**Background**

We make running gear and sell it through dealers to small workshops. Their customers build ride-on carriers, fire-fighting robots and similar slow machines, and few can make a track system themselves. We need a rubber-tracked undercarriage chassis with two tracks. It is sold without motors; the customer adds the deck, drives and battery.

**Goals**

- Carry 200 kg, including everything the customer adds.
- Accept 60 N m of drive torque at each track, at walking pace (5 km/h).
- Keep average ground pressure below 30 kPa when fully loaded.
- On a 15 mm stone anywhere under a track, put no more than two thirds of that track's load on one wheel position.
- Let one person retension or change a track with hand tools.

**Constraints**

- 200 sets a year, built to order. Works cost about €1,000 a set, with little money for dedicated tooling.
- At most 1,150 mm long and 1,000 mm wide over everything, to suit a small trailer.
- Mass below 55 kg, a two-person lift.
- The deck must land no more than 180 mm above the ground.
- At least 90 mm of ground clearance across the middle 500 mm.
- Each drive is a hollow-shaft reducer with a 20 mm bore and a 6 mm key. Its hub is up to 80 mm deep, and its body reaches 60 mm below the shaft axis. Its support takes two vertical M6 bolts in line with travel, 83 mm behind and 49 mm ahead of the axis.
- Outdoor use in rain, mud and grit, from -10 to 40 °C. No greasing in service.

**Design reasoning**

**What the ground and the drives ask for**

I allow 47 kg for the undercarriage, so the loaded machine weighs 247 kg × 9.81 = 2.42 kN, or 1.21 kN a track. Four cases size the parts:

- One axle carries a whole track's load on a large stone: 1.21 kN.
- All the payload stands over one cross tube, with half as much again for a bump: 1.5 × 1,960 N = 2.94 kN.
- In a turn on the spot, half a track scrubs sideways: 605 N × 0.8 × 140 mm = 68 N m at each frame joint.
- Full torque in reverse pulls the top run tight round the idler.

**Decisions**

1. **A low ladder frame between two bolted track units.** A frame over the tracks would put the deck above their 287 mm tops, against a limit of 180. Between them, the cross tubes' tops lie at 150 mm and the rails' undersides at 110. One fully welded chassis would save the joints, but it needs a large jig and makes the track units awkward to build. Each joint has four M8 screws and a dowel.

2. **One tube section, 40 × 20 mm in S355.** It serves the rails, cross tubes, side beams, hangers and posts, which suits the cost aim: saws, drills and simple jigs do most of the work. The wall is 2 mm, but 3 mm in the cross tubes and short rails. With 2.94 kN at the middle of a 710 mm span, a cross tube sees 522 N m / 1,778 mm³ = 293 MPa. A 2 mm wall would see 379 MPa, above the yield of S355.

3. **Tracks 100 mm wide, with 544 mm on the ground.** That gives 2,420 N / (2 × 0.544 × 0.1 m²) = 22 kPa. A 70 mm track would give 32 and fail. The track is natural rubber round a 92 × 1 mm steel cord ply. One row of lugs drives and guides it, with 1 mm between lug root and each disc. The track mould is the one large tool we pay for.

4. **A raised drive sprocket at the rear.** On the ground line its axis would be 90 mm up, and the reducer would hang to 30 mm. At 197 mm the axis stands 67 mm above the long rails. Twelve pockets at 40 mm pitch give a pitch radius of 76.4 mm, so 60 N m pulls 785 N.

5. **The sprocket wraps round its bearings.** The track's middle plane lies only 6 mm outside the centre of the outer 6004 bearing. With 200 N of rest tension in each run, the sprocket load is 785 + 400 = 1.19 kN. The C45 shaft is 20 mm to suit the reducer; torsion is 60 N m / 1,571 mm³ = 38 MPa before the keyseat's effect. Eight M6 bolts in steel sleeves carry torque from hub to plastic, 60 N m / (8 × 39 mm) = 192 N each. The housing stands on a bent 6 mm S235 bracket with a 4 mm pad. I estimate 140 MPa at its bend, still to be tested.

6. **Two bogies between fixed end wheels.** Six fixed axles could leave a whole track's load on one of them over a stone. A bogie shares it between two. It rocks 11.5° each way, until an axle meets the beam, which allows 20 mm of height between its wheels. The end wheels stay fixed because the track turns up there and its tension would tip a bogie; a stone there can still put the whole load on one of them. One track unit, with its sprocket and reducer support, must therefore rock on a cross pivot above the middle of its ground run: with the payload centred, an end wheel on a stone then shares its track's load with the far end, about half each. A stone under the idler, which hangs 8 mm up, would leave 432 / 704 = 61% on the rear end wheel. The pivot, its stops and their cost must be worked out before release; the model that follows still has both units bolted fast. At walking pace I leave out springs.

7. **Turned HDPE discs in pairs.** There are 12 capped road and carrier wheels, 16 bogie wheels and 4 idler wheels. Solid discs 22 to 27 mm thick would sink and form voids if injection moulded; ribbed ones would hold mud and need several tools. Turning from bar needs none. Each disc has two sealed bearings, so side thrust becomes a pair of radial loads.

8. **A sliding idler without a recoil spring.** A 15 × 35.2 mm bar slides inside the beam, moved by an M12 rod. Setting 400 N takes about 0.2 × 12 mm × 400 N = 1 N m on the nut. In reverse the idler sees 2 × (200 + 785) = 1.97 kN. One M10 bolt at 48 N m clamps with about 24 kN; at a friction of 0.15 one face holds 3.6 kN. A spring unit would absorb a jammed stone, but adds cost and length.

**Making the pieces**

- **Frame tubes:** sawn and drilled, with a slot milled in each side beam, then MIG welded. Tubes that are welded shut have 4 mm vents.
- **Plates, feet, ribs and sliders:** laser-cut steel, tapped or reamed where needed. The sprocket bracket is also bent. Feet are faced to 13.6 mm to enter the 14 mm bore of the cross tubes.
- **Bosses, pivot tubes, axles, pins, shafts, hubs and housings:** turned steel. Bosses and pivot tubes are reamed after welding, which moves them.
- **Wheels, sprockets and their discs:** turned HDPE; the sprocket pockets are milled.
- **Caps:** turned aluminium.
- **Tracks:** pressed and cured in a segmented mould, with the endless cord ply laid on an inner cover of rubber. One mould must cure 400 a year, about two a working day; its cycle time is to be confirmed.
- **Bought:** 68 sealed ball bearings, 8 lined pivot bushes, keys, dowels, circlips, tube plugs, tension rods, steel cord and fasteners.
- **Cables and hoses:** none. The customer runs their own along the frame.

**Assembly and service**

1. Weld the centre frame, brackets, side frames and sliders; coat them with bores and threads masked.
2. Fit plugs, pivot bushes and dowels. Press the bearings into the discs with their spacers.
3. Bolt on the sprocket brackets, then the bearing units and sprockets. Leave the outer sprocket discs off.
4. Slide the idler bars into the beams and fit their clamp bolts, nuts and rods. Fit the idlers' axles and wheels, tighten both end bolts, then close the caps.
5. Build the bogies under the beams, then fit the end wheels and carrier rollers in the same way as the idlers.
6. Lift each track unit until its dowels enter the feet, and bolt it.
7. Draw the idler back 25 mm and slide the track on sideways into the open pockets. I estimate this uses 43 of about 50 mm of slack. Screw on the sprocket disc.
8. Stand the idler on a 20 mm board, set 400 N, tighten the clamp bolt and lock the nuts. The board seats the bar against the beam's upper wall.

For a track change, jack the machine up, rest its long rails on stands, take off the sprocket disc and ease the clamp bolt. Then repeat step 7, lower the machine with the board under the idler and repeat step 8. It takes a jack, stands, the board, spanners, a torque wrench with a socket for the clamp bolt, and a screwdriver.

**Check against the brief**

| Target | Verdict |
|---|---|
| 200 kg payload | Cross tube met by calculation, 293 MPa in the bump case against a yield of 355; fatigue at its rail welds to be worked out, whole chassis to be tested |
| 60 N m a side | Shaft and clamp met by calculation: 2 × 38 = 76 MPa with the keyseat, against about 175 at yield in shear, and 3.6 kN against 1.97; bracket to be tested |
| 5 km/h | To be tested; the sprocket turns at 174 rpm |
| Ground pressure below 30 kPa | Met, 22 kPa average |
| 15 mm stone, two thirds at most | Missed under an end wheel and the idler: the frame is stiff in twist, so an end wheel can take the whole track's load, and the idler 544 / 704 = 77%. Under a bogie wheel it is about half. Decision 6 says what must change |
| One-person track service | To be tested; slack is tight, and with a loaded machine on the board the bar drags in the beam: once the units can rock, 0.47 kN at the idler puts about 1.3 kN on the walls, and friction takes some 200 N; with them bolted fast it can be twice that. So tension must be set by the track's sag, still to be worked out, and a test must show that the track gets its 400 N |
| Length 1,150 mm | Met, 1,034 with the idler fully forward |
| Width 1,000 mm | Met, 870 over the pivot pins |
| Mass below 55 kg | Met; specified at 46.5 kg, my piece-by-piece estimate. Weigh the first set |
| Deck at 180 mm or less | Met, 150; the cross tubes have no fixing holes, so the customer clamps the deck on |
| Clearance 90 mm | Met, 110 across the middle 500 mm |
| Reducer fit | Met; 94 mm of shaft inboard of the bracket foot, 67 mm below the axis, bolt holes as given |
| Weather, -10 to 40 °C, no greasing | To be tested, once the wheels' bearing seats are changed for heat |
| Works cost €1,000 | Not costed; the single tube section, turned wheels and single large mould serve it, but mould, pivot and bearing sleeves must be priced in before release |

**Weak spots still open**

- The bearings' press in the plastic is estimated to fade between 50 and 60 °C, which black wheels may reach in strong sun. Webs, spacers and caps still hold them sideways, but the discs need flanged steel bearing sleeves, screwed on.
- A stone jammed in the track finds no spring. Its peak pull on cords, axles and bracket must be worked out, and a spring added if they can't take it. The nut must not be used to pull beyond 400 N.
- If the idler is clamped without the board, the bar can bed in by about 0.7 mm at the first hard bump and lose tension; the handbook must warn of it.
- Bogie plates hang to 52 mm above the ground beside the tracks, and the pivot pins stand 30 mm outside them. Guards aren't in the model yet.
- Only the bearings' own seals and the caps keep grit out. The bogie wheels have no caps, and need shields unless a mud test clears them.

design.py (build123d, millimetres) builds the pieces and their assembly, and ends with product, the parts list, where each made piece names the folder of its shop programs. Its other words: bodies: what moves as one, the first standing still; joins: how the copies of a body hold; joints: a tree, each at 0 in the pose drawn; stops: copies that meet at the end of a range; couples: gears, screws, belts and cables; order: each copy with the way it comes from, and how far; show: about six seconds of the product at work; bends: pressed aside as the other moves; carries: the load of its use; yearly: how many are made in a year; spec: the ratings, loads, sizes and flows of such a product; tools: tool points with their payload. Part 1 of 2:

FILE: design.py
"""Unpowered rubber-track undercarriage for 200 kg: a ladder frame bolted between two track units.

X runs from the sprocket axis toward the idler, Y to the left, Z up from the floor.
Round pieces are built about Z; wheels and axles have z = 0 on the middle plane of their track.
"""
import math

from build123d import *


# ---------------------------------------------------------------- layout
TRACK_Y = 355  # middle plane of each track
SPROCKET_X, SPROCKET_Z = 0, 197
IDLER_X, IDLER_Z = 807, 115
CARRIER_X, CARRIER_Z = 375, 197
END_WHEEL_XS = (103, 647)
PIVOT_XS = (269, 487)
BOGIE_HALF, BOGIE_DROP = 51, 39  # from the pivot to each axle; 2 stays between the wheels with both bogies at their stops
CROSS_XS = (160, 594)
SLACKEN, TIGHTEN = 25, 10  # travel of the idler
EDGE = 0.5  # lead-in on turned edges
FINE_EDGE = 0.3  # on narrow faces
SLIP = 0.02  # taken off a shaft that slides into a bearing or a hub
GRIP = 0.04  # interference of axles, bushes and keys; the fins of plugs give far more
SEAT_GRIP = 0.01  # k5 under a bearing, m6 on a dowel
WELD_GAP = 0.2  # taken off a boss that is welded into a drilled or cut hole

# ---------------------------------------------------------------- track, 100 x 40 x 55
TRACK_W, PITCH, LINKS = 100, 40, 55
BELT_T = 6
CORD_DEPTH, CORD_T, CORD_W = 3.5, 1, 92  # steel cord ply, from the inner face; rubber covers it all round
TAB_W, TAB_STEP = 12, 11  # tabs of plain rubber on both edges of the ply, at every eleventh link
BAR_BASE, BAR_TOP, BAR_H = 22, 19, 4
BLOCKS, BLOCK_STEP, BLOCK_H = 4, 25.5, 7
BLOCK_BASE, BLOCK_TOP = (17, 21), (12, 17)  # along and across the track
RIBS, RIB_STEP, RIB_BASE, RIB_TOP, RIB_H = 5, 3.2, 2, 1, 0.6
LUG_BASE, LUG_TIP, LUG_H = (24, 48), (13, 43), 11  # drive and guide lugs, 1 clear of each disc at the root and 3.5 at the tip
ROOT = 1.5  # bars and ribs are rooted in the belt
TRACK_T = BELT_T + BAR_H + BLOCK_H

# ---------------------------------------------------------------- standard parts
BEARING_6001, BEARING_6002, BEARING_6004 = (12, 28, 8), (15, 32, 9), (20, 42, 12)  # bore, outside, width
CIRCLIP_42 = dict(t=1.75, lug=5.9, back=4.1, hole=2.5, groove=44.5, gap=7.1, slot=1.85)  # DIN 472
BUSH_D, BUSH_OD, BUSH_L, BUSH_FLANGE, BUSH_WALL = 16, 18, 17, 24, 1  # ISO 3547
KEY_W, KEY_SEAT, KEY_HUB = 6, 3.5, 2.8  # DIN 6885 A, depth in shaft and hub
M5, M6, M8, M10, M12 = 5, 6, 8, 10, 12
COARSE = {M5: 0.8, M6: 1, M8: 1.25, M10: 1.5, M12: 1.75}
TAP_DRILL = {M5: 4.2, M6: 5, M8: 6.8, M10: 8.5, M12: 10.2}
CLEAR = {M5: 5.5, M6: 6.6, M8: 9}
RELIEF_D = {M8: 8.5, M10: 10.5}  # in the mouth of a tapped hole, for the plain shank under a flange bolt's head
NUT_H, LOCK_NUT_H, NUT_FLATS = 10.8, 14.4, 18  # M12
WASHER_M6, WASHER_M12 = (6.4, 12, 1.6), (13, 24, 2.5)  # bore, outside, thickness
FLANGE_HEADS = {M8: (13, 8.1, 18, 1.2), M10: (15, 9.2, 22.3, 1.5)}  # DIN 6921: flats, height, flange, its edge
CAP_HEAD = (13, 8, 6, 4.4)  # ISO 4762 M8: across, high, flats and depth of the socket
SUNK_HEADS = {M5: (11.2, 3, 2.2), M6: (13.44, 4, 2.5)}  # ISO 10642: across, flats and depth of the socket
SHORT_BOLT_L, BOLT_L, LONG_BOLT_L = 16, 20, 25
DOWEL_D, DOWEL_L, DOWEL_HOLE = 6, 16, 6.2  # ISO 2338
VENT_D = 4  # vents and drains a tube that is welded shut
PLUG_HEAD, PLUG_DEEP = 5, 13

# ---------------------------------------------------------------- centre frame
TUBE_W, TUBE_H, TUBE_INNER_R = 40, 20, 1
TUBE_WALL, THICK_WALL = 2, 3  # thick in the cross tubes, which carry the payload, and in the short rails, which carry the sprockets
TUBE_R = TUBE_INNER_R + TUBE_WALL
PLATE_T, THICK_PLATE_T = 6, 8
RAIL_Z = 120
RAIL_Y, SHORT_RAIL_Y = 185, 270
END_TUBE_X = -85
RAIL_HOLE_XS = (-83, 49)  # for the buyer's M6 motor mounts
CROSS_HALF = SHORT_RAIL_Y + TUBE_W / 2
FRAME_START = END_TUBE_X - TUBE_W / 2
RAIL_L, SHORT_RAIL_L = (x + TUBE_W / 2 - FRAME_START for x in CROSS_XS[::-1])
END_TUBE_L, END_LINK_L = 2 * RAIL_Y - TUBE_W, SHORT_RAIL_Y - RAIL_Y - TUBE_W
CROSS_Z = RAIL_Z + TUBE_H
CROSS_VENT = CROSS_HALF - (RAIL_Y + SHORT_RAIL_Y) / 2  # from the end of a cross tube, which its feet shut; between the rails, where it bends little
FOOT_W, FOOT_R = 46, 4  # a foot takes 70 N m in a loaded turn on the spot
FOOT_T = TUBE_H - 2 * THICK_WALL - 2 * WELD_GAP  # it fills the height of the cross tube, and is welded all round
SEAT_GAP = 4  # room for the bead under a foot
SEAT_END_Y = TRACK_Y - TUBE_H / 2 - PLATE_T - CROSS_HALF  # the inner face of the mount plate, from the end of the cross tube
FOOT_PLAY = 0.5  # between a foot and the ears, which guide it onto its dowel
FOOT_L = SEAT_END_Y - FOOT_PLAY
TONGUE_W, TONGUE_L = 28, 30  # lies on the floor of the cross tube, clear of its corners
FOOT_Z = CROSS_Z - TUBE_H / 2 + THICK_WALL
FOOT_HOLE_XS, FOOT_HOLE_YS = (-11, 11), (14, 35)  # from the end of the cross tube
FOOT_HOLES = [(x, y) for x in FOOT_HOLE_XS for y in FOOT_HOLE_YS]
DOWEL_AT = (0, FOOT_HOLE_YS[0])  # one in each foot sets the line of the track unit

# ---------------------------------------------------------------- sprocket bracket: an angle that spreads to its foot, bolted on the short rail
BRACKET_W, BRACKET_FOOT_W, BRACKET_REACH = 70, 92, 42  # the reach of the foot, from the outer face
BRACKET_H = SPROCKET_Z - RAIL_Z - TUBE_H / 2
BRACKET_Y = SHORT_RAIL_Y + TUBE_W / 2  # inner face
BEND_R = 8
UPRIGHT_H = BRACKET_H - PLATE_T - BEND_R  # from the axis down to the bend
BRACKET_BOLT_XS, BRACKET_HOLE = (-24, 24), 13
PAD_T, PAD_H = 4, UPRIGHT_H - 6  # welded all round on the bracket's outer face, it shares the track's pull
RAIL_BUSH_HOLE, RAIL_BUSH_FLANGE = 18, 22  # a tapped bush under each bolt keeps the tube from crushing
RAIL_BUSH_NOSE, RAIL_BUSH_PLAY = 4, 0.4  # its nose stands in the bracket's foot and locates it
RAIL_BUSH_RELIEF = 2  # from the nose down to the thread

# ---------------------------------------------------------------- side frame
BEAM_Z = FOOT_Z - THICK_PLATE_T - TUBE_W / 2
BEAM_TOP, BEAM_BOTTOM = BEAM_Z + TUBE_W / 2, BEAM_Z - TUBE_W / 2
BEAM_START, BEAM_END = END_WHEEL_XS[0] - TUBE_W / 2, END_WHEEL_XS[1] + TUBE_W / 2
WHEEL_Z = BEAM_Z - BOGIE_DROP
PAST_AXLE = 14  # hanger and post run on past their axle
HANGER_L = BEAM_BOTTOM - WHEEL_Z + PAST_AXLE
POST_L = CARRIER_Z - BEAM_TOP + PAST_AXLE
POST_CAP_T, POST_CAP_INSET = 2, 1
VENT_Z = 12  # in the post
MOUNT_W, MOUNT_DOWN = 52, 35  # an upright plate on the beam's inner wall carries each seat; down from the beam's top
EAR_R, EAR_UP = 10, 22  # its two ears; their centres, up from the beam's top
SEAT_RIB_L, SEAT_RIB_H, SEAT_RIB_TOE = 26, 30, 4  # under each seat, down the mount plate
BOSS_HOLE, BOSS_END = 20, 12
BOSS_FLANGE_D, BOSS_FLANGE_T = 24, 2  # sets a boss square and in line for welding
PIVOT_HOLE, PIVOT_D = 24, 25  # the step between them sets a pivot tube in line

# ---------------------------------------------------------------- wheels
SINK = 1  # road wheels and carrier rollers are drawn this far into the rubber, as a road wheel sits under the full payload
PATH_R = WHEEL_Z - TRACK_T
WHEEL_D = 2 * (PATH_R + SINK)
IDLER_D = 180
DISC_T, RIM_EDGE = 22, 1.5
WHEEL_IN = 25  # inner face of every disc: the lugs run between them
WHEEL_OUT, IDLER_OUT = WHEEL_IN + DISC_T, 52
DISH_D, DISH_DEPTH = 80, 1.5
GROOVE_D, GROOVE_W = 132, 3
NAVE_IN, NAVE_WALL = 15, 7  # a nave on the inner face of a capped disc sets its two bearings well apart
WHEEL_SEATS, IDLER_SEATS = (NAVE_IN, 34), (NAVE_IN, 39)  # inner faces of the bearings
WHEEL_CLAMP, IDLER_CLAMP = WHEEL_SEATS[1] + BEARING_6001[2], IDLER_SEATS[1] + BEARING_6002[2]
SHOULDER = 2  # what a shoulder takes of a bearing's ring
WEB_PLAY = 0.1  # between a disc's web and each outer ring
SPACER_PLAY = 0.2  # a spacer on its axle or shaft
PLASTIC_GRIP = 0.2  # a bearing's press in a disc, tight up to 50 C; web, spacer and cap hold the ring sideways
CAP_D, CAP_T, CAP_BOSS_D, CAP_BOSS_H, CAP_EDGE = 58, 3, 33, 8, 1.5
CAP_ROOF, CAP_PLAY = 2, 0.1
CAP_SCREWS, CAP_SCREW_R = 3, 23
CAP_SCREW, CAP_SCREW_L, CAP_HOLE, CAP_PILOT, CAP_PILOT_DEPTH = 4.2, 16, 4.5, 3.2, 15
AXLE_SHORT = 0.5  # an axle ends inside what its bolt clamps
AXLE_RELIEF = 4  # from its end down to the thread
LAND_STEP = 0.5  # where an axle is pressed into its boss, it is this much thicker than in the bearings
END_DEPTHS = {M6: (16, 20), M8: (18, 22), M10: (22, 27)}  # of thread and drill in the end of an axle or shaft

# ---------------------------------------------------------------- bogie
BOGIE_IN = 56  # inner face of the plates
BOGIE_OUT = BOGIE_IN + PLATE_T
BOGIE_AXLE_R, BOGIE_PIVOT_R = 14, 17
BOGIE_HOLE = 12.2
BOGIE_SEATS = (WHEEL_IN, WHEEL_OUT - BEARING_6001[2])  # a bearing flush with each face of a disc
BOGIE_AXLE_D = BEARING_6001[0] + 2 * SHOULDER
BOGIE_AXLE_HALF = BOGIE_OUT - 1.5
PIVOT_FLOAT, PIVOT_PLAY = 0.3, 0.04  # end float and running fit f7
PIVOT_HALF = BOGIE_IN - PIVOT_FLOAT - BUSH_WALL
PIN_HALF, PIN_THREAD = 80, 18
BOGIE_ROCK = math.degrees(  # until an axle meets the beam
    math.atan2(BOGIE_DROP, BOGIE_HALF) - math.asin((TUBE_W + BOGIE_AXLE_D) / 2 / math.hypot(BOGIE_HALF, BOGIE_DROP)))

# ---------------------------------------------------------------- tensioner
# The rod sets the track to 400 N at the idler, which takes 1 N m on the nut; both nuts are then locked on the sleeve. The slider fills
# the beam, whose walls take bumps and side thrust, and a bolt clamps it to the outer wall against rattle and the 2 kN of full torque.
# It is set and clamped with the idler standing on a board, which lays the slider against the upper wall at the beam's mouth.
SLIDER_PLAY, SLIDER_EDGE = 0.8, 1.5  # in the height of the tube's bore, before coating; the chamfer clears its corners
SLIDER_T, SLIDER_H, SLIDER_START = 15, TUBE_W - 2 * TUBE_WALL - SLIDER_PLAY, 535  # clear of the seam in the inboard wall
SLIDER_FACE = SLIDER_T + TUBE_WALL - TUBE_H / 2  # its inboard face, from the track's middle plane
SLIDER_HEAD_R, SLIDER_NECK, SLIDER_RISE, SLIDER_LEAD = 25, 60, 20, 3  # the rise in degrees
CLAMP_X = 588  # between two wheels, where a socket reaches it straight from outside
CLAMP_RELIEF = 2.5  # from each face down to the thread, since one slider serves both sides
SLOT_W = 10.5  # for the M10 clamp bolt; the slot's ends are the stops of the slide
ROD_Z, ROD_L = 153, 170
ROD_OUT = 2  # from the track's middle plane, so that the lock nut turns clear of the ears
SLEEVE_X, SLEEVE_L, SLEEVE_D, SLEEVE_BORE = 618, 34, 20, 14
LUG_PLATE_L, LUG_PLATE_H = 24, ROD_Z - SLEEVE_D / 2 - BEAM_TOP
PUSH_GAP = 4  # room for the post's bead at the beam's mouth, with the idler drawn back
PUSH_X, PUSH_W, PUSH_T, PUSH_R = BEAM_END + SLACKEN + PUSH_GAP, 20, 10, 2
PUSH_H = ROD_Z - BEAM_Z - SLIDER_H / 2  # up to the rod
ROD_END = PUSH_X + PUSH_T  # flush with the post

# ---------------------------------------------------------------- drive; along the shaft, z = 0 is the pad's outer face
HOUSING_Y = BRACKET_Y + PLATE_T + PAD_T
HOUSING_D, HOUSING_L = 60, 61
SPIGOT_D, SPIGOT_L, SPIGOT_HOLE, HOUSING_BORE = 27.7, 9, 28, 22
HOUSING_SCREWS, HOUSING_SCREW_R, HOUSING_SCREW_L = 6, 23, 20
HOUSING_THREAD, HOUSING_DRILL, HOUSING_RELIEF = 11.5, 13.5, 3
SHAFT_SEATS = (17, 43)  # inner faces of the two bearings
SHAFT_CLAMP = SHAFT_SEATS[1] + BEARING_6004[2]
SHAFT_D, COLLAR_D = BEARING_6004[0], 25  # the stub is 20 h7, for a hollow-shaft reducer
SHAFT_TIP = 160 - HOUSING_Y
STUB_KEY_L, STUB_KEY_Z = 32, SHAFT_TIP + 26
SPACER_L = 4
HUB_START = SHAFT_CLAMP + SPACER_L
HUB_D, HUB_L, HUB_FLANGE_D, HUB_FLANGE_T = 36, 28, 92, 10
HUB_KEY_L = 25
HUB_KEY_Z = HUB_START + HUB_KEY_L / 2
SHAFT_END = HUB_START + HUB_L - AXLE_SHORT
RETAINER_D, RETAINER_T = 30, 6  # clamps hub, spacer and inner ring against the collar
HUB_BOLTS, HUB_BOLT_R, HUB_BOLT_L = 8, 39, 60
HUB_PLAY = 0.1  # the hub in the sprocket
BOLT_SLEEVE_D, BOLT_SLEEVE_HOLE = 9, 9.1  # the bolts clamp steel, not the plastic
TEETH = 12
PITCH_R = TEETH * PITCH / (2 * math.pi)
SPROCKET_R = PITCH_R - CORD_DEPTH
SPROCKET_IN, POCKET_HALF, SPROCKET_BORE = 35, 26, 64
POCKET_DEPTH, POCKET_PLAY, POCKET_R, POCKET_FLANK = 13, 1, 6.5, 20  # the flank in degrees
SPROCKET_DISC_T, DISC_ROOF = 15, 2.5  # the disc is plain but for its ring of screws, and closes over the hub
DISC_HOLE, DISC_SEAT_D, DISC_SEAT_DEPTH = 5.5, 10, 2
DISC_SCREW_R, DISC_SCREW, DISC_SCREW_L, DISC_PILOT, DISC_PILOT_DEPTH = 55, 4.8, 25, 3.7, 20
HUB_FLANGE_END = TRACK_Y + POCKET_HALF - HOUSING_Y - HUB_START

UP = (Align.CENTER, Align.CENTER, Align.MIN)
DOWN = (Align.CENTER, Align.CENTER, Align.MAX)


# ================================================================ sections and common features
def chamfered(corners):
    """Corners (diameter, z) or (diameter, z, chamfer) of a half section, as plain points (diameter, z)."""
    points = []
    for before, (d, z, *edge), after in zip(corners[-1:] + corners[:-1], corners, corners[1:] + corners[:1]):
        if not edge:
            points.append((d, z))
            continue
        for other in (before, after):
            share = edge[0] / math.hypot((other[0] - d) / 2, other[1] - z)
            points.append((d + (other[0] - d) * share, z + (other[1] - z) * share))
    return points


def both_ends(half):
    """The section of a piece that is alike at both ends, from its corners above z = 0."""
    return [(d, -z, *edge) for d, z, *edge in half[::-1]] + half


def half_section(corners):
    with BuildSketch(Plane.XZ) as section:
        Polygon(*[(d / 2, z) for d, z in chamfered(corners)], align=None)
    return section.sketch


def ring_section(bore, outside, start, end, edge=EDGE):
    return [(bore, start, edge), (outside, start, edge), (outside, end, edge), (bore, end, edge)]


def turned(corners):
    with BuildPart() as piece:
        revolve(half_section(corners), Axis.Z)
    return piece.part


def plate(outline, thickness):
    with BuildPart() as piece:
        extrude(outline, amount=thickness)
    return piece.part


def polar(radius, degrees):
    return radius * math.cos(math.radians(degrees)), radius * math.sin(math.radians(degrees))


def circle_of(radius, count, start=0):
    return [polar(radius, start + 360 * k / count) for k in range(count)]


def drill_section(d, depth):
    """A blind hole down from z = 0, with the point of a 118 degree drill."""
    return [(0, -depth - d / 2 / math.tan(math.radians(59))), (d, -depth), (d, 0), (0, 0)]


def tapped_section(d, thread, depth):
    """A blind tapped hole down from z = 0."""
    core = TAP_DRILL[d]
    return drill_section(core, depth)[:2] + [(core, -thread), (d, -thread), (d, -EDGE), (d + 2 * EDGE, 0), (0, 0)]


def relief(d, depth):
    """The drilled and chamfered mouth of a tapped hole, down from z = 0."""
    bore = RELIEF_D[d]
    return turned(drill_section(bore, depth)[:2] + [(bore, -EDGE), (bore + 2 * EDGE, 0), (0, 0)])


def tube(length, holes=(), wall=TUBE_WALL, vent=None, slots=()):
    """Frame tube along X from 0, lying flat; holes (x, diameter) go through both wide walls, a vent (x) through the lower one, slots (x, length) through the upper."""
    with BuildPart() as piece:
        with BuildSketch(Plane.YZ):
            RectangleRounded(TUBE_W, TUBE_H, TUBE_INNER_R + wall)
            RectangleRounded(TUBE_W - 2 * wall, TUBE_H - 2 * wall, TUBE_INNER_R, mode=Mode.SUBTRACT)
        extrude(amount=length)
        for x, d in holes:
            with Locations((x, 0, 0)):
                Hole(d / 2)
        if vent:
            with Locations((vent, 0, 0)):
                Cylinder(VENT_D / 2, TUBE_H, align=DOWN, mode=Mode.SUBTRACT)
        for x, overall in slots:
            with BuildSketch(), Locations((x, 0)):
                SlotOverall(overall, SLOT_W)
            extrude(amount=TUBE_H, mode=Mode.SUBTRACT)
    return piece.part


# ================================================================ track
# The wheels that shape the loop, clockwise from the sprocket: x, z, radius.
LOOP = [(SPROCKET_X, SPROCKET_Z, SPROCKET_R), (CARRIER_X, CARRIER_Z, PATH_R), (IDLER_X, IDLER_Z, IDLER_D / 2),
        *[(x, WHEEL_Z, PATH_R) for x in END_WHEEL_XS[::-1]]]
LEAVES = [math.atan2(b[1] - a[1], b[0] - a[0]) + math.acos((a[2] - b[2]) / math.dist(a[:2], b[:2]))
          for a, b in zip(LOOP, LOOP[1:] + LOOP[:1])]  # the way that each straight run faces
WRAPS = [(LEAVES[k - 1] - LEAVES[k]) % math.tau for k in range(len(LOOP))]


def on_wheel(k, angle, height):
    x, z, radius = LOOP[k % len(LOOP)]
    return Vector(x + (radius + height) * math.cos(angle), z + (radius + height) * math.sin(angle))


ARCS = [wrap * (wheel[2] + CORD_DEPTH) for wrap, wheel in zip(WRAPS, LOOP)]
RUNS = [(on_wheel(k + 1, a, 0) - on_wheel(k, a, 0)).length for k, a in enumerate(LEAVES)]
LOOP_L = sum(ARCS) + sum(RUNS)  # at the cords; a link is 0.1 short of the sprocket's pitch, which the pockets' play takes up


def loop_outline(height):
    """All that the belt encloses, at a height above its inner face."""
    with BuildSketch() as outline:
        with BuildLine():
            for k, (leaves, wrap) in enumerate(zip(LEAVES, WRAPS)):
                ThreePointArc(*[on_wheel(k, leaves + wrap * share, height) for share in (1, 0.5, 0)])
                Line(on_wheel(k, leaves, height), on_wheel(k + 1, leaves, height))
        make_face()
    return outline.sketch


def along_track(pitches):
    """The place on the belt's inner face so many pitches past the top of the sprocket, with Y pointing outward."""
    way = (pitches * LOOP_L / LINKS + (LEAVES[0] + WRAPS[0] - math.pi / 2) * PITCH_R) % LOOP_L
    for k, leaves in enumerate(LEAVES):
        if way < ARCS[k]:
            angle = leaves + WRAPS[k] * (1 - way / ARCS[k])
            return Location(on_wheel(k, angle, 0), math.degrees(angle) - 90)
        way -= ARCS[k]
        if way < RUNS[k]:
            start, end = on_wheel(k, leaves, 0), on_wheel(k + 1, leaves, 0)
            return Location(start + (end - start) * (way / RUNS[k]), math.degrees(leaves) - 90)
        way -= RUNS[k]


def ridge(base, top, height):
    """The section of a bar or rib on the belt's outer face."""
    with BuildSketch() as section:
        side = [((base + (base - top) * ROOT / height) / 2, BELT_T - ROOT), (top / 2, BELT_T + height)]
        Polygon(*side, *[(-x, y) for x, y in side[::-1]], align=None)
    return section.sketch


def stud(base, top, start, end):
    """A block or lug that tapers on all four sides, between two heights."""
    with BuildPart() as piece:
        with Locations(Pos(0, start) * Rot(0 if end > start else 180, 0, 0)):
            Wedge(base[0], abs(end - start), base[1], *[(b + way * t) / 2 for way in (-1, 1) for b, t in zip(base, top)],
                  align=(Align.CENTER, Align.MIN, Align.CENTER))
    return piece.part


def make_cord_ply():
    """The rubber tabs keep the cords clear of the mould's lids, and cure into the edges of the track."""
    band = loop_outline(CORD_DEPTH + CORD_T / 2) - loop_outline(CORD_DEPTH - CORD_T / 2)
    with BuildPart() as ply:
        with BuildSketch(Plane.XY.offset(-CORD_W / 2)):
            add(band)
        extrude(amount=CORD_W)
        with BuildSketch(Plane.XY.offset(-TRACK_W / 2)):
            with Locations(*[along_track(k) for k in range(0, LINKS, TAB_STEP)]):
                Rectangle(TAB_W, 2 * BELT_T)
            add(band, mode=Mode.INTERSECT)
        extrude(amount=TRACK_W)
    return ply.part


def make_track():
    links = [along_track(k) for k in range(LINKS)]
    ribs = [along_track(k + 0.5 + (n - (RIBS - 1) / 2) * RIB_STEP / PITCH) for k in range(LINKS) for n in range(RIBS)]
    with BuildPart() as track:
        with BuildSketch(Plane.XY.offset(-TRACK_W / 2)):
            add(loop_outline(BELT_T))
            add(loop_outline(0), mode=Mode.SUBTRACT)
            with Locations(*links):
                add(ridge(BAR_BASE, BAR_TOP, BAR_H))
            with Locations(*ribs):
                add(ridge(RIB_BASE, RIB_TOP, RIB_H))
        extrude(amount=TRACK_W)
        with Locations(*links):
            add(stud(LUG_BASE, LUG_TIP, ROOT / 3, -LUG_H))
        add(make_cord_ply(), mode=Mode.SUBTRACT)
        with Locations(*[link * Pos(0, 0, (n - (BLOCKS - 1) / 2) * BLOCK_STEP) for link in links for n in range(BLOCKS)]):
            add(stud(BLOCK_BASE, BLOCK_TOP, BELT_T + BAR_H, TRACK_T))
    return track.part


# ================================================================ centre frame
RAIL_HOLES = [(x - FRAME_START, CLEAR[M6]) for x in RAIL_HOLE_XS]
SHORT_RAIL_HOLES = RAIL_HOLES[:1] + [(SPROCKET_X + x - FRAME_START, RAIL_BUSH_HOLE) for x in BRACKET_BOLT_XS]
RAIL_BUSH = [(0, -BOSS_FLANGE_T), (RAIL_BUSH_FLANGE, -BOSS_FLANGE_T, FINE_EDGE), (RAIL_BUSH_FLANGE, 0), (RAIL_BUSH_HOLE - WELD_GAP, 0),
             (RAIL_BUSH_HOLE - WELD_GAP, TUBE_H, FINE_EDGE), (BRACKET_HOLE - RAIL_BUSH_PLAY, TUBE_H),
             (BRACKET_HOLE - RAIL_BUSH_PLAY, TUBE_H + RAIL_BUSH_NOSE, EDGE), (0, TUBE_H + RAIL_BUSH_NOSE)]


def make_rail():
    return tube(RAIL_L, RAIL_HOLES)


def make_short_rail():
    return tube(SHORT_RAIL_L, SHORT_RAIL_HOLES, THICK_WALL)


def make_rail_bush():
    with BuildPart() as bush:
        revolve(half_section(RAIL_BUSH), Axis.Z)
        Hole(M8 / 2)
        with Locations((0, 0, TUBE_H + RAIL_BUSH_NOSE)):
            add(relief(M8, RAIL_BUSH_RELIEF), mode=Mode.SUBTRACT)
    return bush.part


def make_end_tube():
    return tube(END_TUBE_L, vent=END_TUBE_L / 2)


def make_end_link():
    return tube(END_LINK_L, vent=END_LINK_L / 2)


def make_cross_tube():
    return tube(2 * CROSS_HALF, wall=THICK_WALL, vent=CROSS_VENT)


def foot_outline():
    with BuildSketch() as outline:
        Rectangle(FOOT_W, FOOT_L, align=(Align.CENTER, Align.MIN))
        Rectangle(TONGUE_W, TONGUE_L, align=(Align.CENTER, Align.MAX))
        fillet(outline.vertices().group_by(Axis.Y)[0] + outline.vertices().group_by(Axis.Y)[-1], FOOT_R)
    return outline.sketch


def make_foot_plate():
    with BuildPart() as foot_plate:
        extrude(foot_outline(), amount=FOOT_T)
        with Locations(*FOOT_HOLES):
            Hole(CLEAR[M8] / 2)
        with Locations((*DOWEL_AT, 0)):
            Hole(DOWEL_HOLE / 2)
    return foot_plate.part


def upright_outline(width, height):
    """A strip that stands on y = -height, with a round top about the origin."""
    with BuildSketch() as outline:
        Rectangle(width, height, align=(Align.CENTER, Align.MAX))
        Circle(width / 2)
    return outline.sketch


def bracket_outline(foot=0):
    """About the shaft, down to the bend; with foot, the flat blank, which runs on by so much."""
    corner = Vector(BRACKET_FOOT_W / 2, -UPRIGHT_H)
    facing = math.degrees(math.acos(BRACKET_W / 2 / corner.length) + math.atan2(corner.Y, corner.X))
    with BuildSketch() as outline:
        with BuildLine():
            top = CenterArc((0, 0), BRACKET_W / 2, facing, 90 - facing)
            Polyline(top @ 0, corner, (0, corner.Y))
            mirror(about=Plane.YZ)
        make_face()
        if foot:
            with Locations((0, corner.Y)):
                Rectangle(BRACKET_FOOT_W, foot, align=(Align.CENTER, Align.MAX))
            fillet(outline.vertices().group_by(Axis.Y)[0], FOOT_R)
        Circle(SPIGOT_HOLE / 2, mode=Mode.SUBTRACT)
    return outline.sketch


HOUSING_HOLES = circle_of(HOUSING_SCREW_R, HOUSING_SCREWS)
BRACKET_HOLES = [(x, PLATE_T - BRACKET_H, BRACKET_Y + PLATE_T - SHORT_RAIL_Y) for x in BRACKET_BOLT_XS]


def make_sprocket_bracket():
    """z = 0 is its outer face."""
    bend = PLATE_T + BEND_R
    with BuildPart() as bracket:
        extrude(bracket_outline(), amount=PLATE_T)
        with BuildSketch(Plane.YZ), Locations((-UPRIGHT_H, bend)):
            Circle(bend)
            Circle(BEND_R, mode=Mode.SUBTRACT)
            Rectangle(bend, bend, align=Align.MAX, mode=Mode.INTERSECT)
        extrude(amount=BRACKET_FOOT_W / 2, both=True)
        with BuildSketch(Plane.XZ.offset(BRACKET_H - PLATE_T)) as foot_face:
            with Locations((0, bend)):
                Rectangle(BRACKET_FOOT_W, BRACKET_REACH - bend, align=(Align.CENTER, Align.MIN))
            fillet(foot_face.vertices().group_by(Axis.Y)[-1], FOOT_R)
            with Locations(*[(x, z) for x, _, z in BRACKET_HOLES]):
                Circle(BRACKET_HOLE / 2, mode=Mode.SUBTRACT)
        extrude(amount=PLATE_T)
        with Locations(*[(x, y, PLATE_T) for x, y in HOUSING_HOLES]):
            CounterSinkHole(CLEAR[M5] / 2, SUNK_HEADS[M5][0] / 2, counter_sink_angle=90)
    return bracket.part


def pad_outline():
    with BuildSketch() as outline:
        add(upright_outline(HOUSING_D, PAD_H))
        fillet(outline.vertices().group_by(Axis.Y)[0], FOOT_R)
        Circle(SPIGOT_HOLE / 2, mode=Mode.SUBTRACT)
        with Locations(*HOUSING_HOLES):
            Circle(CLEAR[M5] / 2, mode=Mode.SUBTRACT)
    return outline.sketch


def make_bracket_pad():
    return plate(pad_outline(), PAD_T)


# ================================================================ side frame
BEAM_L = BEAM_END - BEAM_START
BEAM_HOLES = [(x - BEAM_START, PIVOT_HOLE) for x in PIVOT_XS]
BEAM_SLOTS = [(CLAMP_X - BEAM_START + (TIGHTEN - SLACKEN) / 2, SLACKEN + TIGHTEN + M10)]
HANGER_HOLES, POST_HOLES = [(HANGER_L - PAST_AXLE, BOSS_HOLE)], [(POST_L - PAST_AXLE, BOSS_HOLE), (VENT_Z, VENT_D)]


def make_side_beam():
    return tube(BEAM_L, BEAM_HOLES, slots=BEAM_SLOTS)


def make_hanger():
    return tube(HANGER_L, HANGER_HOLES)


def make_carrier_post():
    return tube(POST_L, POST_HOLES)


def post_cap_outline():
    with BuildSketch() as outline:
        RectangleRounded(TUBE_W - 2 * POST_CAP_INSET, TUBE_H - 2 * POST_CAP_INSET, TUBE_R - POST_CAP_INSET)
    return outline.sketch


def make_post_cap():
    return plate(post_cap_outline(), POST_CAP_T)


def mount_outline():
    """y = 0 is the beam's top. A round notch parts the two ears."""
    ear_x = MOUNT_W / 2 - EAR_R
    with BuildSketch() as outline:
        with Locations((0, -MOUNT_DOWN)):
            Rectangle(MOUNT_W, MOUNT_DOWN + EAR_UP, align=(Align.CENTER, Align.MIN))
        fillet(outline.vertices().group_by(Axis.Y)[0], FOOT_R)
        with Locations((-ear_x, EAR_UP), (ear_x, EAR_UP)):
            Circle(EAR_R)
        with Locations((0, EAR_UP)):
            Circle(ear_x - EAR_R, mode=Mode.SUBTRACT)
    return outline.sketch


def make_mount_plate():
    return plate(mount_outline(), PLATE_T)


def seat_outline():
    with BuildSketch() as outline:
        with Locations((0, SEAT_GAP)):
            Rectangle(FOOT_W, SEAT_END_Y - SEAT_GAP, align=(Align.CENTER, Align.MIN))
        fillet(outline.vertices().group_by(Axis.Y)[0], FOOT_R)
    return outline.sketch


def make_seat_plate():
    with BuildPart() as seat:
        extrude(seat_outline(), amount=THICK_PLATE_T)
        with Locations(*FOOT_HOLES):
            Hole(M8 / 2)
        with Locations((*DOWEL_AT, 0)):
            Hole(DOWEL_D / 2)
    return seat.part


def seat_rib_outline():
    """From the corner between seat and mount plate."""
    with BuildSketch() as outline:
        Polygon((0, 0), (0, -SEAT_RIB_H), (SEAT_RIB_TOE, -SEAT_RIB_H), (SEAT_RIB_L, -SEAT_RIB_TOE), (SEAT_RIB_L, 0), align=None)
    return outline.sketch


def make_seat_rib():
    return plate(seat_rib_outline(), PLATE_T)


def neck_d(bearing):
    """Of what bears on the inner ring alone."""
    return bearing[0] + 2.25 * SHOULDER


def boss_section(bearing, face):
    """Its flange lies on a face of its holder, and its neck bears on the inboard inner ring. The bore is H7, reamed after welding."""
    bore, body, back = bearing[0] + LAND_STEP, BOSS_HOLE - WELD_GAP, face + BOSS_FLANGE_T
    return [(bore, -NAVE_IN, EDGE), (neck_d(bearing), -NAVE_IN, FINE_EDGE), (neck_d(bearing), -back), (BOSS_FLANGE_D, -back, FINE_EDGE),
            (BOSS_FLANGE_D, -face), (body, -face), (body, BOSS_END, FINE_EDGE), (bore, BOSS_END, EDGE)]


AXLE_BOSS, IDLER_BOSS = boss_section(BEARING_6001, TUBE_H / 2), boss_section(BEARING_6002, SLIDER_FACE)
PIVOT_TUBE = [(BUSH_OD, -PIVOT_HALF, BUSH_WALL), (PIVOT_D, -PIVOT_HALF, FINE_EDGE), (PIVOT_D, -TUBE_H / 2), (PIVOT_HOLE - WELD_GAP, -TUBE_H / 2),
              (PIVOT_HOLE - WELD_GAP, PIVOT_HALF, FINE_EDGE), (BUSH_OD, PIVOT_HALF, BUSH_WALL)]  # H7, reamed after welding


def make_axle_boss():
    return turned(AXLE_BOSS)


def make_pivot_tube():
    return turned(PIVOT_TUBE)


# ================================================================ tensioner
TENSION_SLEEVE = ring_section(SLEEVE_BORE, SLEEVE_D, 0, SLEEVE_L)


def make_tension_sleeve():
    return turned(TENSION_SLEEVE)


def tension_lug_outline():
    with BuildSketch() as outline:
        Rectangle(LUG_PLATE_L, LUG_PLATE_H, align=(Align.CENTER, Align.MIN))
    return outline.sketch


def make_tension_lug():
    return plate(tension_lug_outline(), THICK_PLATE_T)


def slider_outline():
    """About the idler's axis."""
    tail, middle = SLIDER_START - IDLER_X, BEAM_Z - IDLER_Z
    with BuildSketch() as outline:
        with BuildLine():
            rise = JernArc(polar(SLIDER_HEAD_R, 90 + SLIDER_RISE), polar(1, SLIDER_RISE), SLIDER_HEAD_R, SLIDER_RISE - 180)
            Polyline(rise @ 1, (-SLIDER_HEAD_R / 2, middle - SLIDER_H / 2), (tail, middle - SLIDER_H / 2), (tail, middle + SLIDER_H / 2),
                     (-SLIDER_NECK, middle + SLIDER_H / 2), rise @ 0)
        make_face()
        chamfer(outline.vertices().group_by(Axis.X)[0], SLIDER_LEAD)
        Circle(BOSS_HOLE / 2, mode=Mode.SUBTRACT)
    return outline.sketch


CLAMP_HOLE = (CLAMP_X - IDLER_X, BEAM_Z - IDLER_Z)


def make_slider():
    with BuildPart() as slider:
        extrude(slider_outline(), amount=SLIDER_T)
        chamfer([edge for face in slider.faces().filter_by(Plane.XY) for edge in face.outer_wire().edges()], SLIDER_EDGE)
        with Locations(CLAMP_HOLE):
            Hole(M10 / 2)
        with Locations(Pos(*CLAMP_HOLE, SLIDER_T), Pos(*CLAMP_HOLE) * Rot(180, 0, 0)):
            add(relief(M10, CLAMP_RELIEF), mode=Mode.SUBTRACT)
    return slider.part


def push_post_outline():
    """About the rod; the top is square."""
    with BuildSketch() as outline:
        with Locations((0, -PUSH_H)):
            Rectangle(PUSH_W, PUSH_H + PUSH_W / 2, align=(Align.CENTER, Align.MIN))
        fillet(outline.vertices().group_by(Axis.Y)[-1], PUSH_R)
    return outline.sketch


def make_push_post():
    with BuildPart() as post:
        extrude(push_post_outline(), amount=PUSH_T)
        Hole(M12 / 2)
    return post.part


def make_idler_boss():
    return turned(IDLER_BOSS)


# ================================================================ wheels, caps and axles
def seat_d(bearing):
    return bearing[1] - PLASTIC_GRIP


def disc_section(d, outer, bearing, seats, dish=0):
    """A disc on two bearings, one from each face, which shut its web in; their inner rings are clamped on a spacer."""
    bore, web, nave = seat_d(bearing), bearing[1] - 2 * SHOULDER, bearing[1] + 2 * NAVE_WALL
    web_start, web_end = seats[0] + bearing[2] + WEB_PLAY, seats[1] - WEB_PLAY
    back = [(nave, seats[0], EDGE), (nave, WHEEL_IN, RIM_EDGE)] if seats[0] < WHEEL_IN else []
    face = [(DISH_D, outer, EDGE), (DISH_D, outer - dish)] if dish else []
    return [(bore, seats[0], EDGE), *back, (d, WHEEL_IN, RIM_EDGE), (d, outer, RIM_EDGE), *face, (bore, outer - dish, EDGE),
            (bore, web_end), (web, web_end), (web, web_start), (bore, web_start)]


def spacer_section(bearing, seats):
    return ring_section(bearing[0] + SPACER_PLAY, bearing[0] + 2 * SHOULDER, seats[0] + bearing[2], seats[1], FINE_EDGE)


ROAD_WHEEL = disc_section(WHEEL_D, WHEEL_OUT, BEARING_6001, WHEEL_SEATS, DISH_DEPTH)
IDLER_WHEEL = disc_section(IDLER_D, IDLER_OUT, BEARING_6002, IDLER_SEATS)
BOGIE_WHEEL = disc_section(WHEEL_D, WHEEL_OUT, BEARING_6001, BOGIE_SEATS)
WHEEL_SPACER, IDLER_SPACER = spacer_section(BEARING_6001, WHEEL_SEATS), spacer_section(BEARING_6002, IDLER_SEATS)
CAP_HOLES = circle_of(CAP_SCREW_R, CAP_SCREWS)
WHEEL_FACE = WHEEL_OUT - DISH_DEPTH  # where the cap lies


def make_road_wheel():
    with BuildPart() as wheel:
        revolve(half_section(ROAD_WHEEL), Axis.Z)
        with Locations(*[(x, y, WHEEL_FACE) for x, y in CAP_HOLES]):
            add(turned(drill_section(CAP_PILOT, CAP_PILOT_DEPTH)), mode=Mode.SUBTRACT)
    return wheel.part


def make_bogie_wheel():
    return turned(BOGIE_WHEEL)


def make_idler_wheel():
    with BuildPart() as wheel:
        revolve(half_section(IDLER_WHEEL), Axis.Z)
        with Locations((0, 0, IDLER_OUT)):
            Torus(GROOVE_D / 2, GROOVE_W / 2, mode=Mode.SUBTRACT)
        with Locations(*[(x, y, IDLER_OUT) for x, y in CAP_HOLES]):
            add(turned(drill_section(CAP_PILOT, CAP_PILOT_DEPTH)), mode=Mode.SUBTRACT)
    return wheel.part


def make_wheel_spacer():
    return turned(WHEEL_SPACER)


def make_idler_spacer():
    return turned(IDLER_SPACER)


def cap_section(bearing, reach):
    """z = 0 lies on the disc; the spigot reaches down to the bearing's outer ring."""
    room, spigot, roof = bearing[1] - 2 * SHOULDER, seat_d(bearing) - CAP_PLAY, CAP_BOSS_H - CAP_ROOF
    return [(room, -reach, FINE_EDGE), (spigot, -reach, EDGE), (spigot, 0), (CAP_D, 0, FINE_EDGE), (CAP_D, CAP_T, EDGE),
            (CAP_BOSS_D, CAP_T), (CAP_BOSS_D, CAP_BOSS_H, CAP_EDGE), (0, CAP_BOSS_H), (0, roof), (room, roof)]


WHEEL_CAP, IDLER_CAP = cap_section(BEARING_6001, WHEEL_FACE - WHEEL_CLAMP), cap_section(BEARING_6002, IDLER_OUT - IDLER_CLAMP)


def cap(section):
    with BuildPart() as piece:
        revolve(half_section(section), Axis.Z)
        with Locations(*CAP_HOLES):
            Hole(CAP_HOLE / 2)
    return piece.part


def make_wheel_cap():
    return cap(WHEEL_CAP)


def make_idler_cap():
    return cap(IDLER_CAP)


def fixed_axle_section(bearing, clamp):
    """Pressed into its boss up to a collar, so that it stands fast while either bolt is tightened or undone."""
    journal, land, end = bearing[0] - SLIP, bearing[0] + LAND_STEP + GRIP, clamp - AXLE_SHORT
    return [(0, -end), (journal, -end, EDGE), (journal, EDGE - NAVE_IN), (land, 3 * EDGE - NAVE_IN), (land, BOSS_END), (neck_d(bearing), BOSS_END, FINE_EDGE),
            (neck_d(bearing), NAVE_IN, FINE_EDGE), (journal, NAVE_IN), (journal, end, EDGE), (0, end)]


WHEEL_AXLE, IDLER_AXLE = fixed_axle_section(BEARING_6001, WHEEL_CLAMP), fixed_axle_section(BEARING_6002, IDLER_CLAMP)
JOURNAL_D = BEARING_6001[0] - SLIP
BOGIE_AXLE = both_ends([(BOGIE_AXLE_D, WHEEL_IN, FINE_EDGE), (JOURNAL_D, WHEEL_IN), (JOURNAL_D, BOGIE_AXLE_HALF, EDGE), (0, BOGIE_AXLE_HALF)])


def end_thread(d):
    return turned(tapped_section(d, *END_DEPTHS[d]))


def axle(section, thread=M8):
    with BuildPart() as piece:
        revolve(half_section(section), Axis.Z)
        with Locations(*[Rot(turn, 0, 0) * Pos(0, 0, section[-1][1]) for turn in (0, 180)]):
            add(end_thread(thread), mode=Mode.SUBTRACT)
            add(relief(thread, AXLE_RELIEF), mode=Mode.SUBTRACT)
    return piece.part


def make_wheel_axle():
    return axle(WHEEL_AXLE)


def make_idler_axle():
    return axle(IDLER_AXLE, M10)


# ================================================================ bogie
BEARING_SPACER = spacer_section(BEARING_6001, BOGIE_SEATS)
BOGIE_SPACER = ring_section(BOGIE_HOLE, BOGIE_AXLE_D, WHEEL_OUT, BOGIE_IN, FINE_EDGE)
BOGIE_EYES = [(0, 0), (-BOGIE_HALF, -BOGIE_DROP), (BOGIE_HALF, -BOGIE_DROP)]
PIVOT_PIN = both_ends([(BUSH_D - PIVOT_PLAY, BOGIE_IN, FINE_EDGE), (M12, BOGIE_IN), (M12, PIN_HALF, 1.2), (0, PIN_HALF)])


def make_bogie_axle():
    return axle(BOGIE_AXLE)


def make_bearing_spacer():
    return turned(BEARING_SPACER)


def make_bogie_spacer():
    return turned(BOGIE_SPACER)


def make_pivot_pin():
    return turned(PIVOT_PIN)


def bogie_outline():
    """About the pivot: a triangle with round corners."""
    span = math.hypot(BOGIE_HALF, BOGIE_DROP)
    facing = math.degrees(math.acos((BOGIE_PIVOT_R - BOGIE_AXLE_R) / span) - math.atan2(BOGIE_DROP, BOGIE_HALF))
    with BuildSketch() as outline:
        with BuildLine():
            top = CenterArc((0, 0), BOGIE_PIVOT_R, facing, 90 - facing)
            end = CenterArc(BOGIE_EYES[-1], BOGIE_AXLE_R, -90, 90 + facing)
            Line(end @ 1, top @ 0)
            Line((0, -BOGIE_DROP - BOGIE_AXLE_R), end @ 0)
            mirror(about=Plane.YZ)
        make_face()
    return outline.sketch


def make_bogie_plate():
    with BuildPart() as rocker:
        extrude(bogie_outline(), amount=PLATE_T)
        with Locations(*BOGIE_EYES):
            Hole(BOGIE_HOLE / 2)
    return rocker.part


# ================================================================ drive
HOUSING_SHOULDER = BEARING_6004[1] - 3 * SHOULDER
HOUSING = [(HOUSING_BORE, -SPIGOT_L, EDGE), (SPIGOT_D, -SPIGOT_L, EDGE), (SPIGOT_D, 0), (HOUSING_D, 0, EDGE), (HOUSING_D, HOUSING_L, 2 * EDGE),
           (BEARING_6004[1], HOUSING_L, 2 * EDGE), (BEARING_6004[1], SHAFT_SEATS[0]), (HOUSING_SHOULDER, SHAFT_SEATS[0]),
           (HOUSING_SHOULDER, SHAFT_SEATS[0] - HOUSING_RELIEF), (HOUSING_BORE, SHAFT_SEATS[0] - HOUSING_RELIEF)]
COLLAR_START = SHAFT_SEATS[0] + BEARING_6004[2]
SEAT_START, SEAT_END = SHAFT_SEATS[0] - 1, SHAFT_CLAMP + 1
STUB_SHAFT = [(0, SHAFT_TIP), (SHAFT_D - SLIP, SHAFT_TIP, 2 * EDGE), (SHAFT_D - SLIP, SEAT_START - 1), (SHAFT_D + SEAT_GRIP, SEAT_START),
              (SHAFT_D + SEAT_GRIP, COLLAR_START), (COLLAR_D, COLLAR_START, FINE_EDGE), (COLLAR_D, SHAFT_SEATS[1], FINE_EDGE),
              (SHAFT_D + SEAT_GRIP, SHAFT_SEATS[1]), (SHAFT_D + SEAT_GRIP, SEAT_END), (SHAFT_D - SLIP, SEAT_END + 1),
              (SHAFT_D - SLIP, SHAFT_END, EDGE), (0, SHAFT_END)]
KEYSEATS = [(STUB_KEY_Z, STUB_KEY_L), (HUB_KEY_Z, HUB_KEY_L)]
KEYSEAT_W, KEY_FLOOR = KEY_W - GRIP, SHAFT_D / 2 - KEY_SEAT  # P9
SHAFT_SPACER = ring_section(SHAFT_D + SPACER_PLAY, COLLAR_D, 0, SPACER_L, FINE_EDGE)
RETAINER = ring_section(CLEAR[M6], RETAINER_D, 0, RETAINER_T)[:3] + [(CLEAR[M6], RETAINER_T, (SUNK_HEADS[M6][0] - CLEAR[M6]) / 2)]
HUB_FLANGE_START = HUB_FLANGE_END - HUB_FLANGE_T
HUB = [(SHAFT_D, 0, EDGE), (HUB_D - HUB_PLAY, 0, EDGE), (HUB_D - HUB_PLAY, HUB_FLANGE_START), (HUB_FLANGE_D - HUB_PLAY, HUB_FLANGE_START, 2 * EDGE),
       (HUB_FLANGE_D - HUB_PLAY, HUB_FLANGE_END, EDGE), (HUB_D - 3 * HUB_PLAY, HUB_FLANGE_END), (HUB_D - 3 * HUB_PLAY, HUB_L, EDGE), (SHAFT_D, HUB_L, EDGE)]
HUB_HOLES = circle_of(HUB_BOLT_R, HUB_BOLTS, 180 / HUB_BOLTS)
DISC_HOLES = circle_of(DISC_SCREW_R, TEETH, 180 / TEETH)
SPROCKET = [(SPROCKET_BORE, -SPROCKET_IN, 2 * EDGE), (2 * SPROCKET_R, -SPROCKET_IN, RIM_EDGE), (2 * SPROCKET_R, POCKET_HALF),
            (HUB_FLANGE_D, POCKET_HALF, EDGE), (HUB_FLANGE_D, POCKET_HALF - HUB_FLANGE_T), (SPROCKET_BORE, POCKET_HALF - HUB_FLANGE_T)]
SPROCKET_DISC = [(HUB_D, 0, 2 * EDGE), (2 * SPROCKET_R, 0, EDGE), (2 * SPROCKET_R, SPROCKET_DISC_T, RIM_EDGE), (0, SPROCKET_DISC_T),
                 (0, SPROCKET_DISC_T - DISC_ROOF), (HUB_D, SPROCKET_DISC_T - DISC_ROOF)]  # its hollow is centred on the hub's nose
BOLT_SLEEVE = [(CLEAR[M6], -SPROCKET_IN), (BOLT_SLEEVE_D, -SPROCKET_IN, FINE_EDGE),
               (BOLT_SLEEVE_D, POCKET_HALF - HUB_FLANGE_T, FINE_EDGE), (CLEAR[M6], POCKET_HALF - HUB_FLANGE_T)]

def make_bearing_housing():
    with BuildPart() as housing:
        revolve(half_section(HOUSING), Axis.Z)
        with Locations((0, 0, SHAFT_CLAMP)):
            Cylinder(CIRCLIP_42["groove"] / 2, CIRCLIP_42["slot"], align=UP, mode=Mode.SUBTRACT)
        with Locations(*[Pos(x, y) * Rot(180, 0, 0) for x, y in HOUSING_HOLES]):
            add(turned(tapped_section(M5, HOUSING_THREAD, HOUSING_DRILL)), mode=Mode.SUBTRACT)
    return housing.part


def make_stub_shaft():
    with BuildPart() as shaft:
        revolve(half_section(STUB_SHAFT), Axis.Z)
        with BuildSketch(Plane.YZ.offset(KEY_FLOOR)):
            for z, length in KEYSEATS:
                with Locations((0, z)):
                    SlotOverall(length, KEYSEAT_W, rotation=90)
        extrude(amount=KEY_W, mode=Mode.SUBTRACT)
        with Locations((0, 0, SHAFT_END)):
            add(end_thread(M6), mode=Mode.SUBTRACT)
    return shaft.part


def make_shaft_spacer():
    return turned(SHAFT_SPACER)


def make_hub_retainer():
    return turned(RETAINER)


def make_sprocket_hub():
    with BuildPart() as hub:
        revolve(half_section(HUB), Axis.Z)
        Box(SHAFT_D / 2 + KEY_HUB, KEY_W, HUB_L, align=(Align.MIN, Align.CENTER, Align.MIN), mode=Mode.SUBTRACT)
        with Locations(*HUB_HOLES):
            Hole(M6 / 2)
    return hub.part


def pocket_outline(past_rim):
    """The pocket on +X, open to a distance past the rim. Its flanks are steeper than a lug's, so that the lug rolls in freely and bears at its root."""
    slope, mouth, floor = math.tan(math.radians(POCKET_FLANK)), LUG_BASE[0] / 2 + POCKET_PLAY, SPROCKET_R - POCKET_DEPTH
    side = [(floor, mouth - slope * POCKET_DEPTH), (SPROCKET_R + past_rim, mouth + slope * past_rim)]
    with BuildSketch() as outline:
        Polygon(*[(x, -y) for x, y in side], *side[::-1], align=None)
        fillet(outline.vertices().group_by(Axis.X)[0], POCKET_R)
    return outline.sketch


def make_sprocket():
    with BuildPart() as sprocket:
        revolve(half_section(SPROCKET), Axis.Z)
        with BuildSketch():
            with PolarLocations(0, TEETH):
                add(pocket_outline(LUG_H))
        extrude(amount=POCKET_HALF, both=True, mode=Mode.SUBTRACT)
        with Locations(*HUB_HOLES):
            Hole(BOLT_SLEEVE_HOLE / 2)
        with Locations(*[(x, y, POCKET_HALF) for x, y in DISC_HOLES]):
            add(turned(drill_section(DISC_PILOT, DISC_PILOT_DEPTH)), mode=Mode.SUBTRACT)
    return sprocket.part


def make_bolt_sleeve():
    return turned(BOLT_SLEEVE)


def make_sprocket_disc():
    with BuildPart() as disc:
        revolve(half_section(SPROCKET_DISC), Axis.Z)
        with Locations(*[(x, y, SPROCKET_DISC_T) for x, y in DISC_HOLES]):
            CounterBoreHole(DISC_HOLE / 2, DISC_SEAT_D / 2, DISC_SEAT_DEPTH)
    return disc.part


# ================================================================ bought parts
def make_inner_ring(bearing):
    bore, outside, width = bearing
    return turned(ring_section(bore, bore + 0.32 * (outside - bore), 0, width, 0.2))


def make_outer_ring(bearing):
    """With its balls and both seals, which lie a little below the faces."""
    bore, outside, width = bearing
    inner, seal = bore + 0.32 * (outside - bore) + 0.1, outside - 0.32 * (outside - bore)
    return turned([(inner, FINE_EDGE), (seal, FINE_EDGE), (seal, 0), (outside, 0, FINE_EDGE), (outside, width, FINE_EDGE),
                   (seal, width), (seal, width - FINE_EDGE), (inner, width - FINE_EDGE)])


def make_circlip(t, lug, back, hole, groove, gap, slot):
    outer = groove / 2
    reach, across = outer - lug + hole, gap / 2 + hole
    turn = math.asin(across / reach)
    with BuildPart() as ring:
        with BuildSketch():
            Circle(outer + back)
            with Locations((0, -0.2 * back)):
                Circle(outer - 0.8 * back, mode=Mode.SUBTRACT)
            with Locations(Rot(0, 0, math.degrees(turn)) * Pos(-gap / 4, -outer)):
                Rectangle(2 * hole + gap / 2, 2 * lug)
            mirror(about=Plane.YZ)
            Circle(outer, mode=Mode.INTERSECT)
            Rectangle(gap, 2 * outer, align=(Align.CENTER, Align.MAX), mode=Mode.SUBTRACT)
            with Locations(*[(side * across, -reach * math.cos(turn)) for side in (-1, 1)]):
                Circle(hole / 2, mode=Mode.SUBTRACT)
        extrude(amount=t)
    return ring.part


def make_pivot_bush():
    end = BUSH_WALL - BUSH_L
    return turned([(BUSH_D, end), (BUSH_OD + GRIP, end, FINE_EDGE), (BUSH_OD + GRIP, 0), (BUSH_FLANGE, 0), (BUSH_FLANGE, BUSH_WALL), (BUSH_D, BUSH_WALL, EDGE)])


def make_key(length):
    with BuildPart() as key:
        with BuildSketch():
            SlotOverall(length, KEY_W)
        extrude(amount=KEY_W)
        chamfer(key.faces().sort_by(Axis.Z)[0].edges() + key.faces().sort_by(Axis.Z)[-1].edges(), FINE_EDGE)
    return key.part


def make_washer(bore, outside, thickness):
    return turned([(bore, 0), (outside, 0), (outside, thickness), (bore, thickness)])


def hexagon(flats, height):
    corners = flats / math.cos(math.radians(30))
    edge = (corners - flats) * 0.4
    with BuildPart() as head:
        with BuildSketch():
            RegularPolygon(flats / 2, 6, major_radius=False)
        extrude(amount=height)
        revolve(half_section([(0, 0), (flats - 0.1, 0), (corners + 0.1, edge), (corners + 0.1, height - edge), (flats - 0.1, height), (0, height)]),
                Axis.Z, mode=Mode.INTERSECT)
    return head.part


def shank(d, length):
    return turned([(0, -length), (d, -length, d / 10), (d, 0), (0, 0)])


def make_nut(height, collar=0):
    with BuildPart() as nut:
        add(hexagon(NUT_FLATS, height))
        if collar:
            with Locations((0, 0, height)):
                Cone(0.47 * NUT_FLATS, 0.4 * NUT_FLATS, collar, align=UP)
        Hole(M12 / 2)
    return nut.part


def make_hex_bolt(d, length, flats, height, flange=0, edge=0):
    with BuildPart() as bolt:
        add(hexagon(flats, height))
        if flange:
            revolve(half_section([(0, 0), (flange, 0), (flange, edge), (flats - 1, 2 * edge), (0, 2 * edge)]), Axis.Z)
        add(shank(d, length))
    return bolt.part


def make_flange_bolt(d, length):
    return make_hex_bolt(d, length, *FLANGE_HEADS[d])


def socket_screw(section, top, flats, depth):
    with BuildPart() as screw:
        revolve(half_section(section), Axis.Z)
        with BuildSketch(Plane.XY.offset(top)):
            RegularPolygon(flats / 2, 6, major_radius=False)
        extrude(amount=-depth, mode=Mode.SUBTRACT)
    return screw.part


def make_countersunk_screw(d, length):
    head, flats, depth = SUNK_HEADS[d]
    return socket_screw([(0, -length), (d, -length, EDGE), (d, (d - head) / 2), (head, 0), (0, 0)], 0, flats, depth)


def make_frame_bolt():
    head, height, flats, depth = CAP_HEAD
    return socket_screw([(0, -LONG_BOLT_L), (M8, -LONG_BOLT_L, EDGE), (M8, 0), (head, 0), (head, height, M8 / 10), (0, height)], height, flats, depth)


def make_tapping_screw(d, length):
    head, height = 1.9 * d, 0.83 * d
    with BuildPart() as screw:
        Cylinder(head / 2, height, align=UP)
        fillet(screw.edges().sort_by(Axis.Z)[-1], height / 2)
        revolve(half_section([(0, -length), (0.2 * d, -length), (d, 0.8 * d - length), (d, 0), (0, 0)]), Axis.Z)
        with BuildSketch(Plane.XY.offset(height)):
            Rectangle(d, d / 5)
            Rectangle(d / 5, d)
        extrude(amount=-height / 2, mode=Mode.SUBTRACT)
    return screw.part


def make_tension_rod():
    return shank(M12, ROD_L)


def make_dowel():
    return turned([(0, 0), (DOWEL_D + SEAT_GRIP, 0, DOWEL_D / 10), (DOWEL_D + SEAT_GRIP, DOWEL_L, DOWEL_D / 10), (0, DOWEL_L)])


def make_tube_plug(wall=TUBE_WALL):
    sleeve = wall + 1.2
    slices = [(0, 0, PLUG_HEAD, Mode.ADD), (sleeve, -PLUG_DEEP, PLUG_DEEP, Mode.ADD),
              *[(wall - GRIP / 2, -PLUG_DEEP * k / 4.6, 0.9, Mode.ADD) for k in range(1, 5)], (sleeve + 1.6, -PLUG_DEEP, PLUG_DEEP, Mode.SUBTRACT)]
    with BuildPart() as plug:
        for inset, z, height, mode in slices:
            with BuildSketch(Plane.XY.offset(z)):
                RectangleRounded(TUBE_W - 2 * inset, TUBE_H - 2 * inset, max(TUBE_INNER_R + wall - inset, EDGE))
            extrude(amount=height, mode=mode)
        fillet(plug.faces().sort_by(Axis.Z)[-1].edges(), 1)
    return plug.part


# ================================================================ places
SIDES = {-1: "right", 1: "left"}
WAYS = (-1, 1)


def place(origin, x_dir, z_dir):
    return Plane(origin, x_dir, z_dir).location


def across(side, x, z, way=-1, out=0):
    """On an axis across a track, out from its middle plane: Z points along way * Y, and Y up."""
    return place((x, side * TRACK_Y + way * out, z), (-way, 0, 0), (0, way, 0))


def lengthwise(x, y, z, way=1, upright=False):
    """Z points along way * X."""
    return place((x, y, z), (0, 0, 1) if upright else (0, 1, 0), (way, 0, 0))


def outward(side, x, z):
    return across(side, x, z, side)


def on_rod(side, x):
    """On the tension rod's axis, with Z pointing ahead."""
    return lengthwise(x, side * (TRACK_Y + ROD_OUT), ROD_Z)


def rail_ends(y, length):
    return [lengthwise(x, side * y, RAIL_Z, way) for side in SIDES for x, way in ((FRAME_START, -1), (FRAME_START + length, 1))]


def foot(side, x, z):
    return Pos(x, side * CROSS_HALF, z) * Rot(0, 0, 90 - 90 * side)


def drive(side, z=0):
    return across(side, SPROCKET_X, SPROCKET_Z, side, HOUSING_Y - TRACK_Y + z)


def shaft(side, z=0):
    """As drive, with the keys on top."""
    return drive(side, z) * Rot(0, 0, 90)
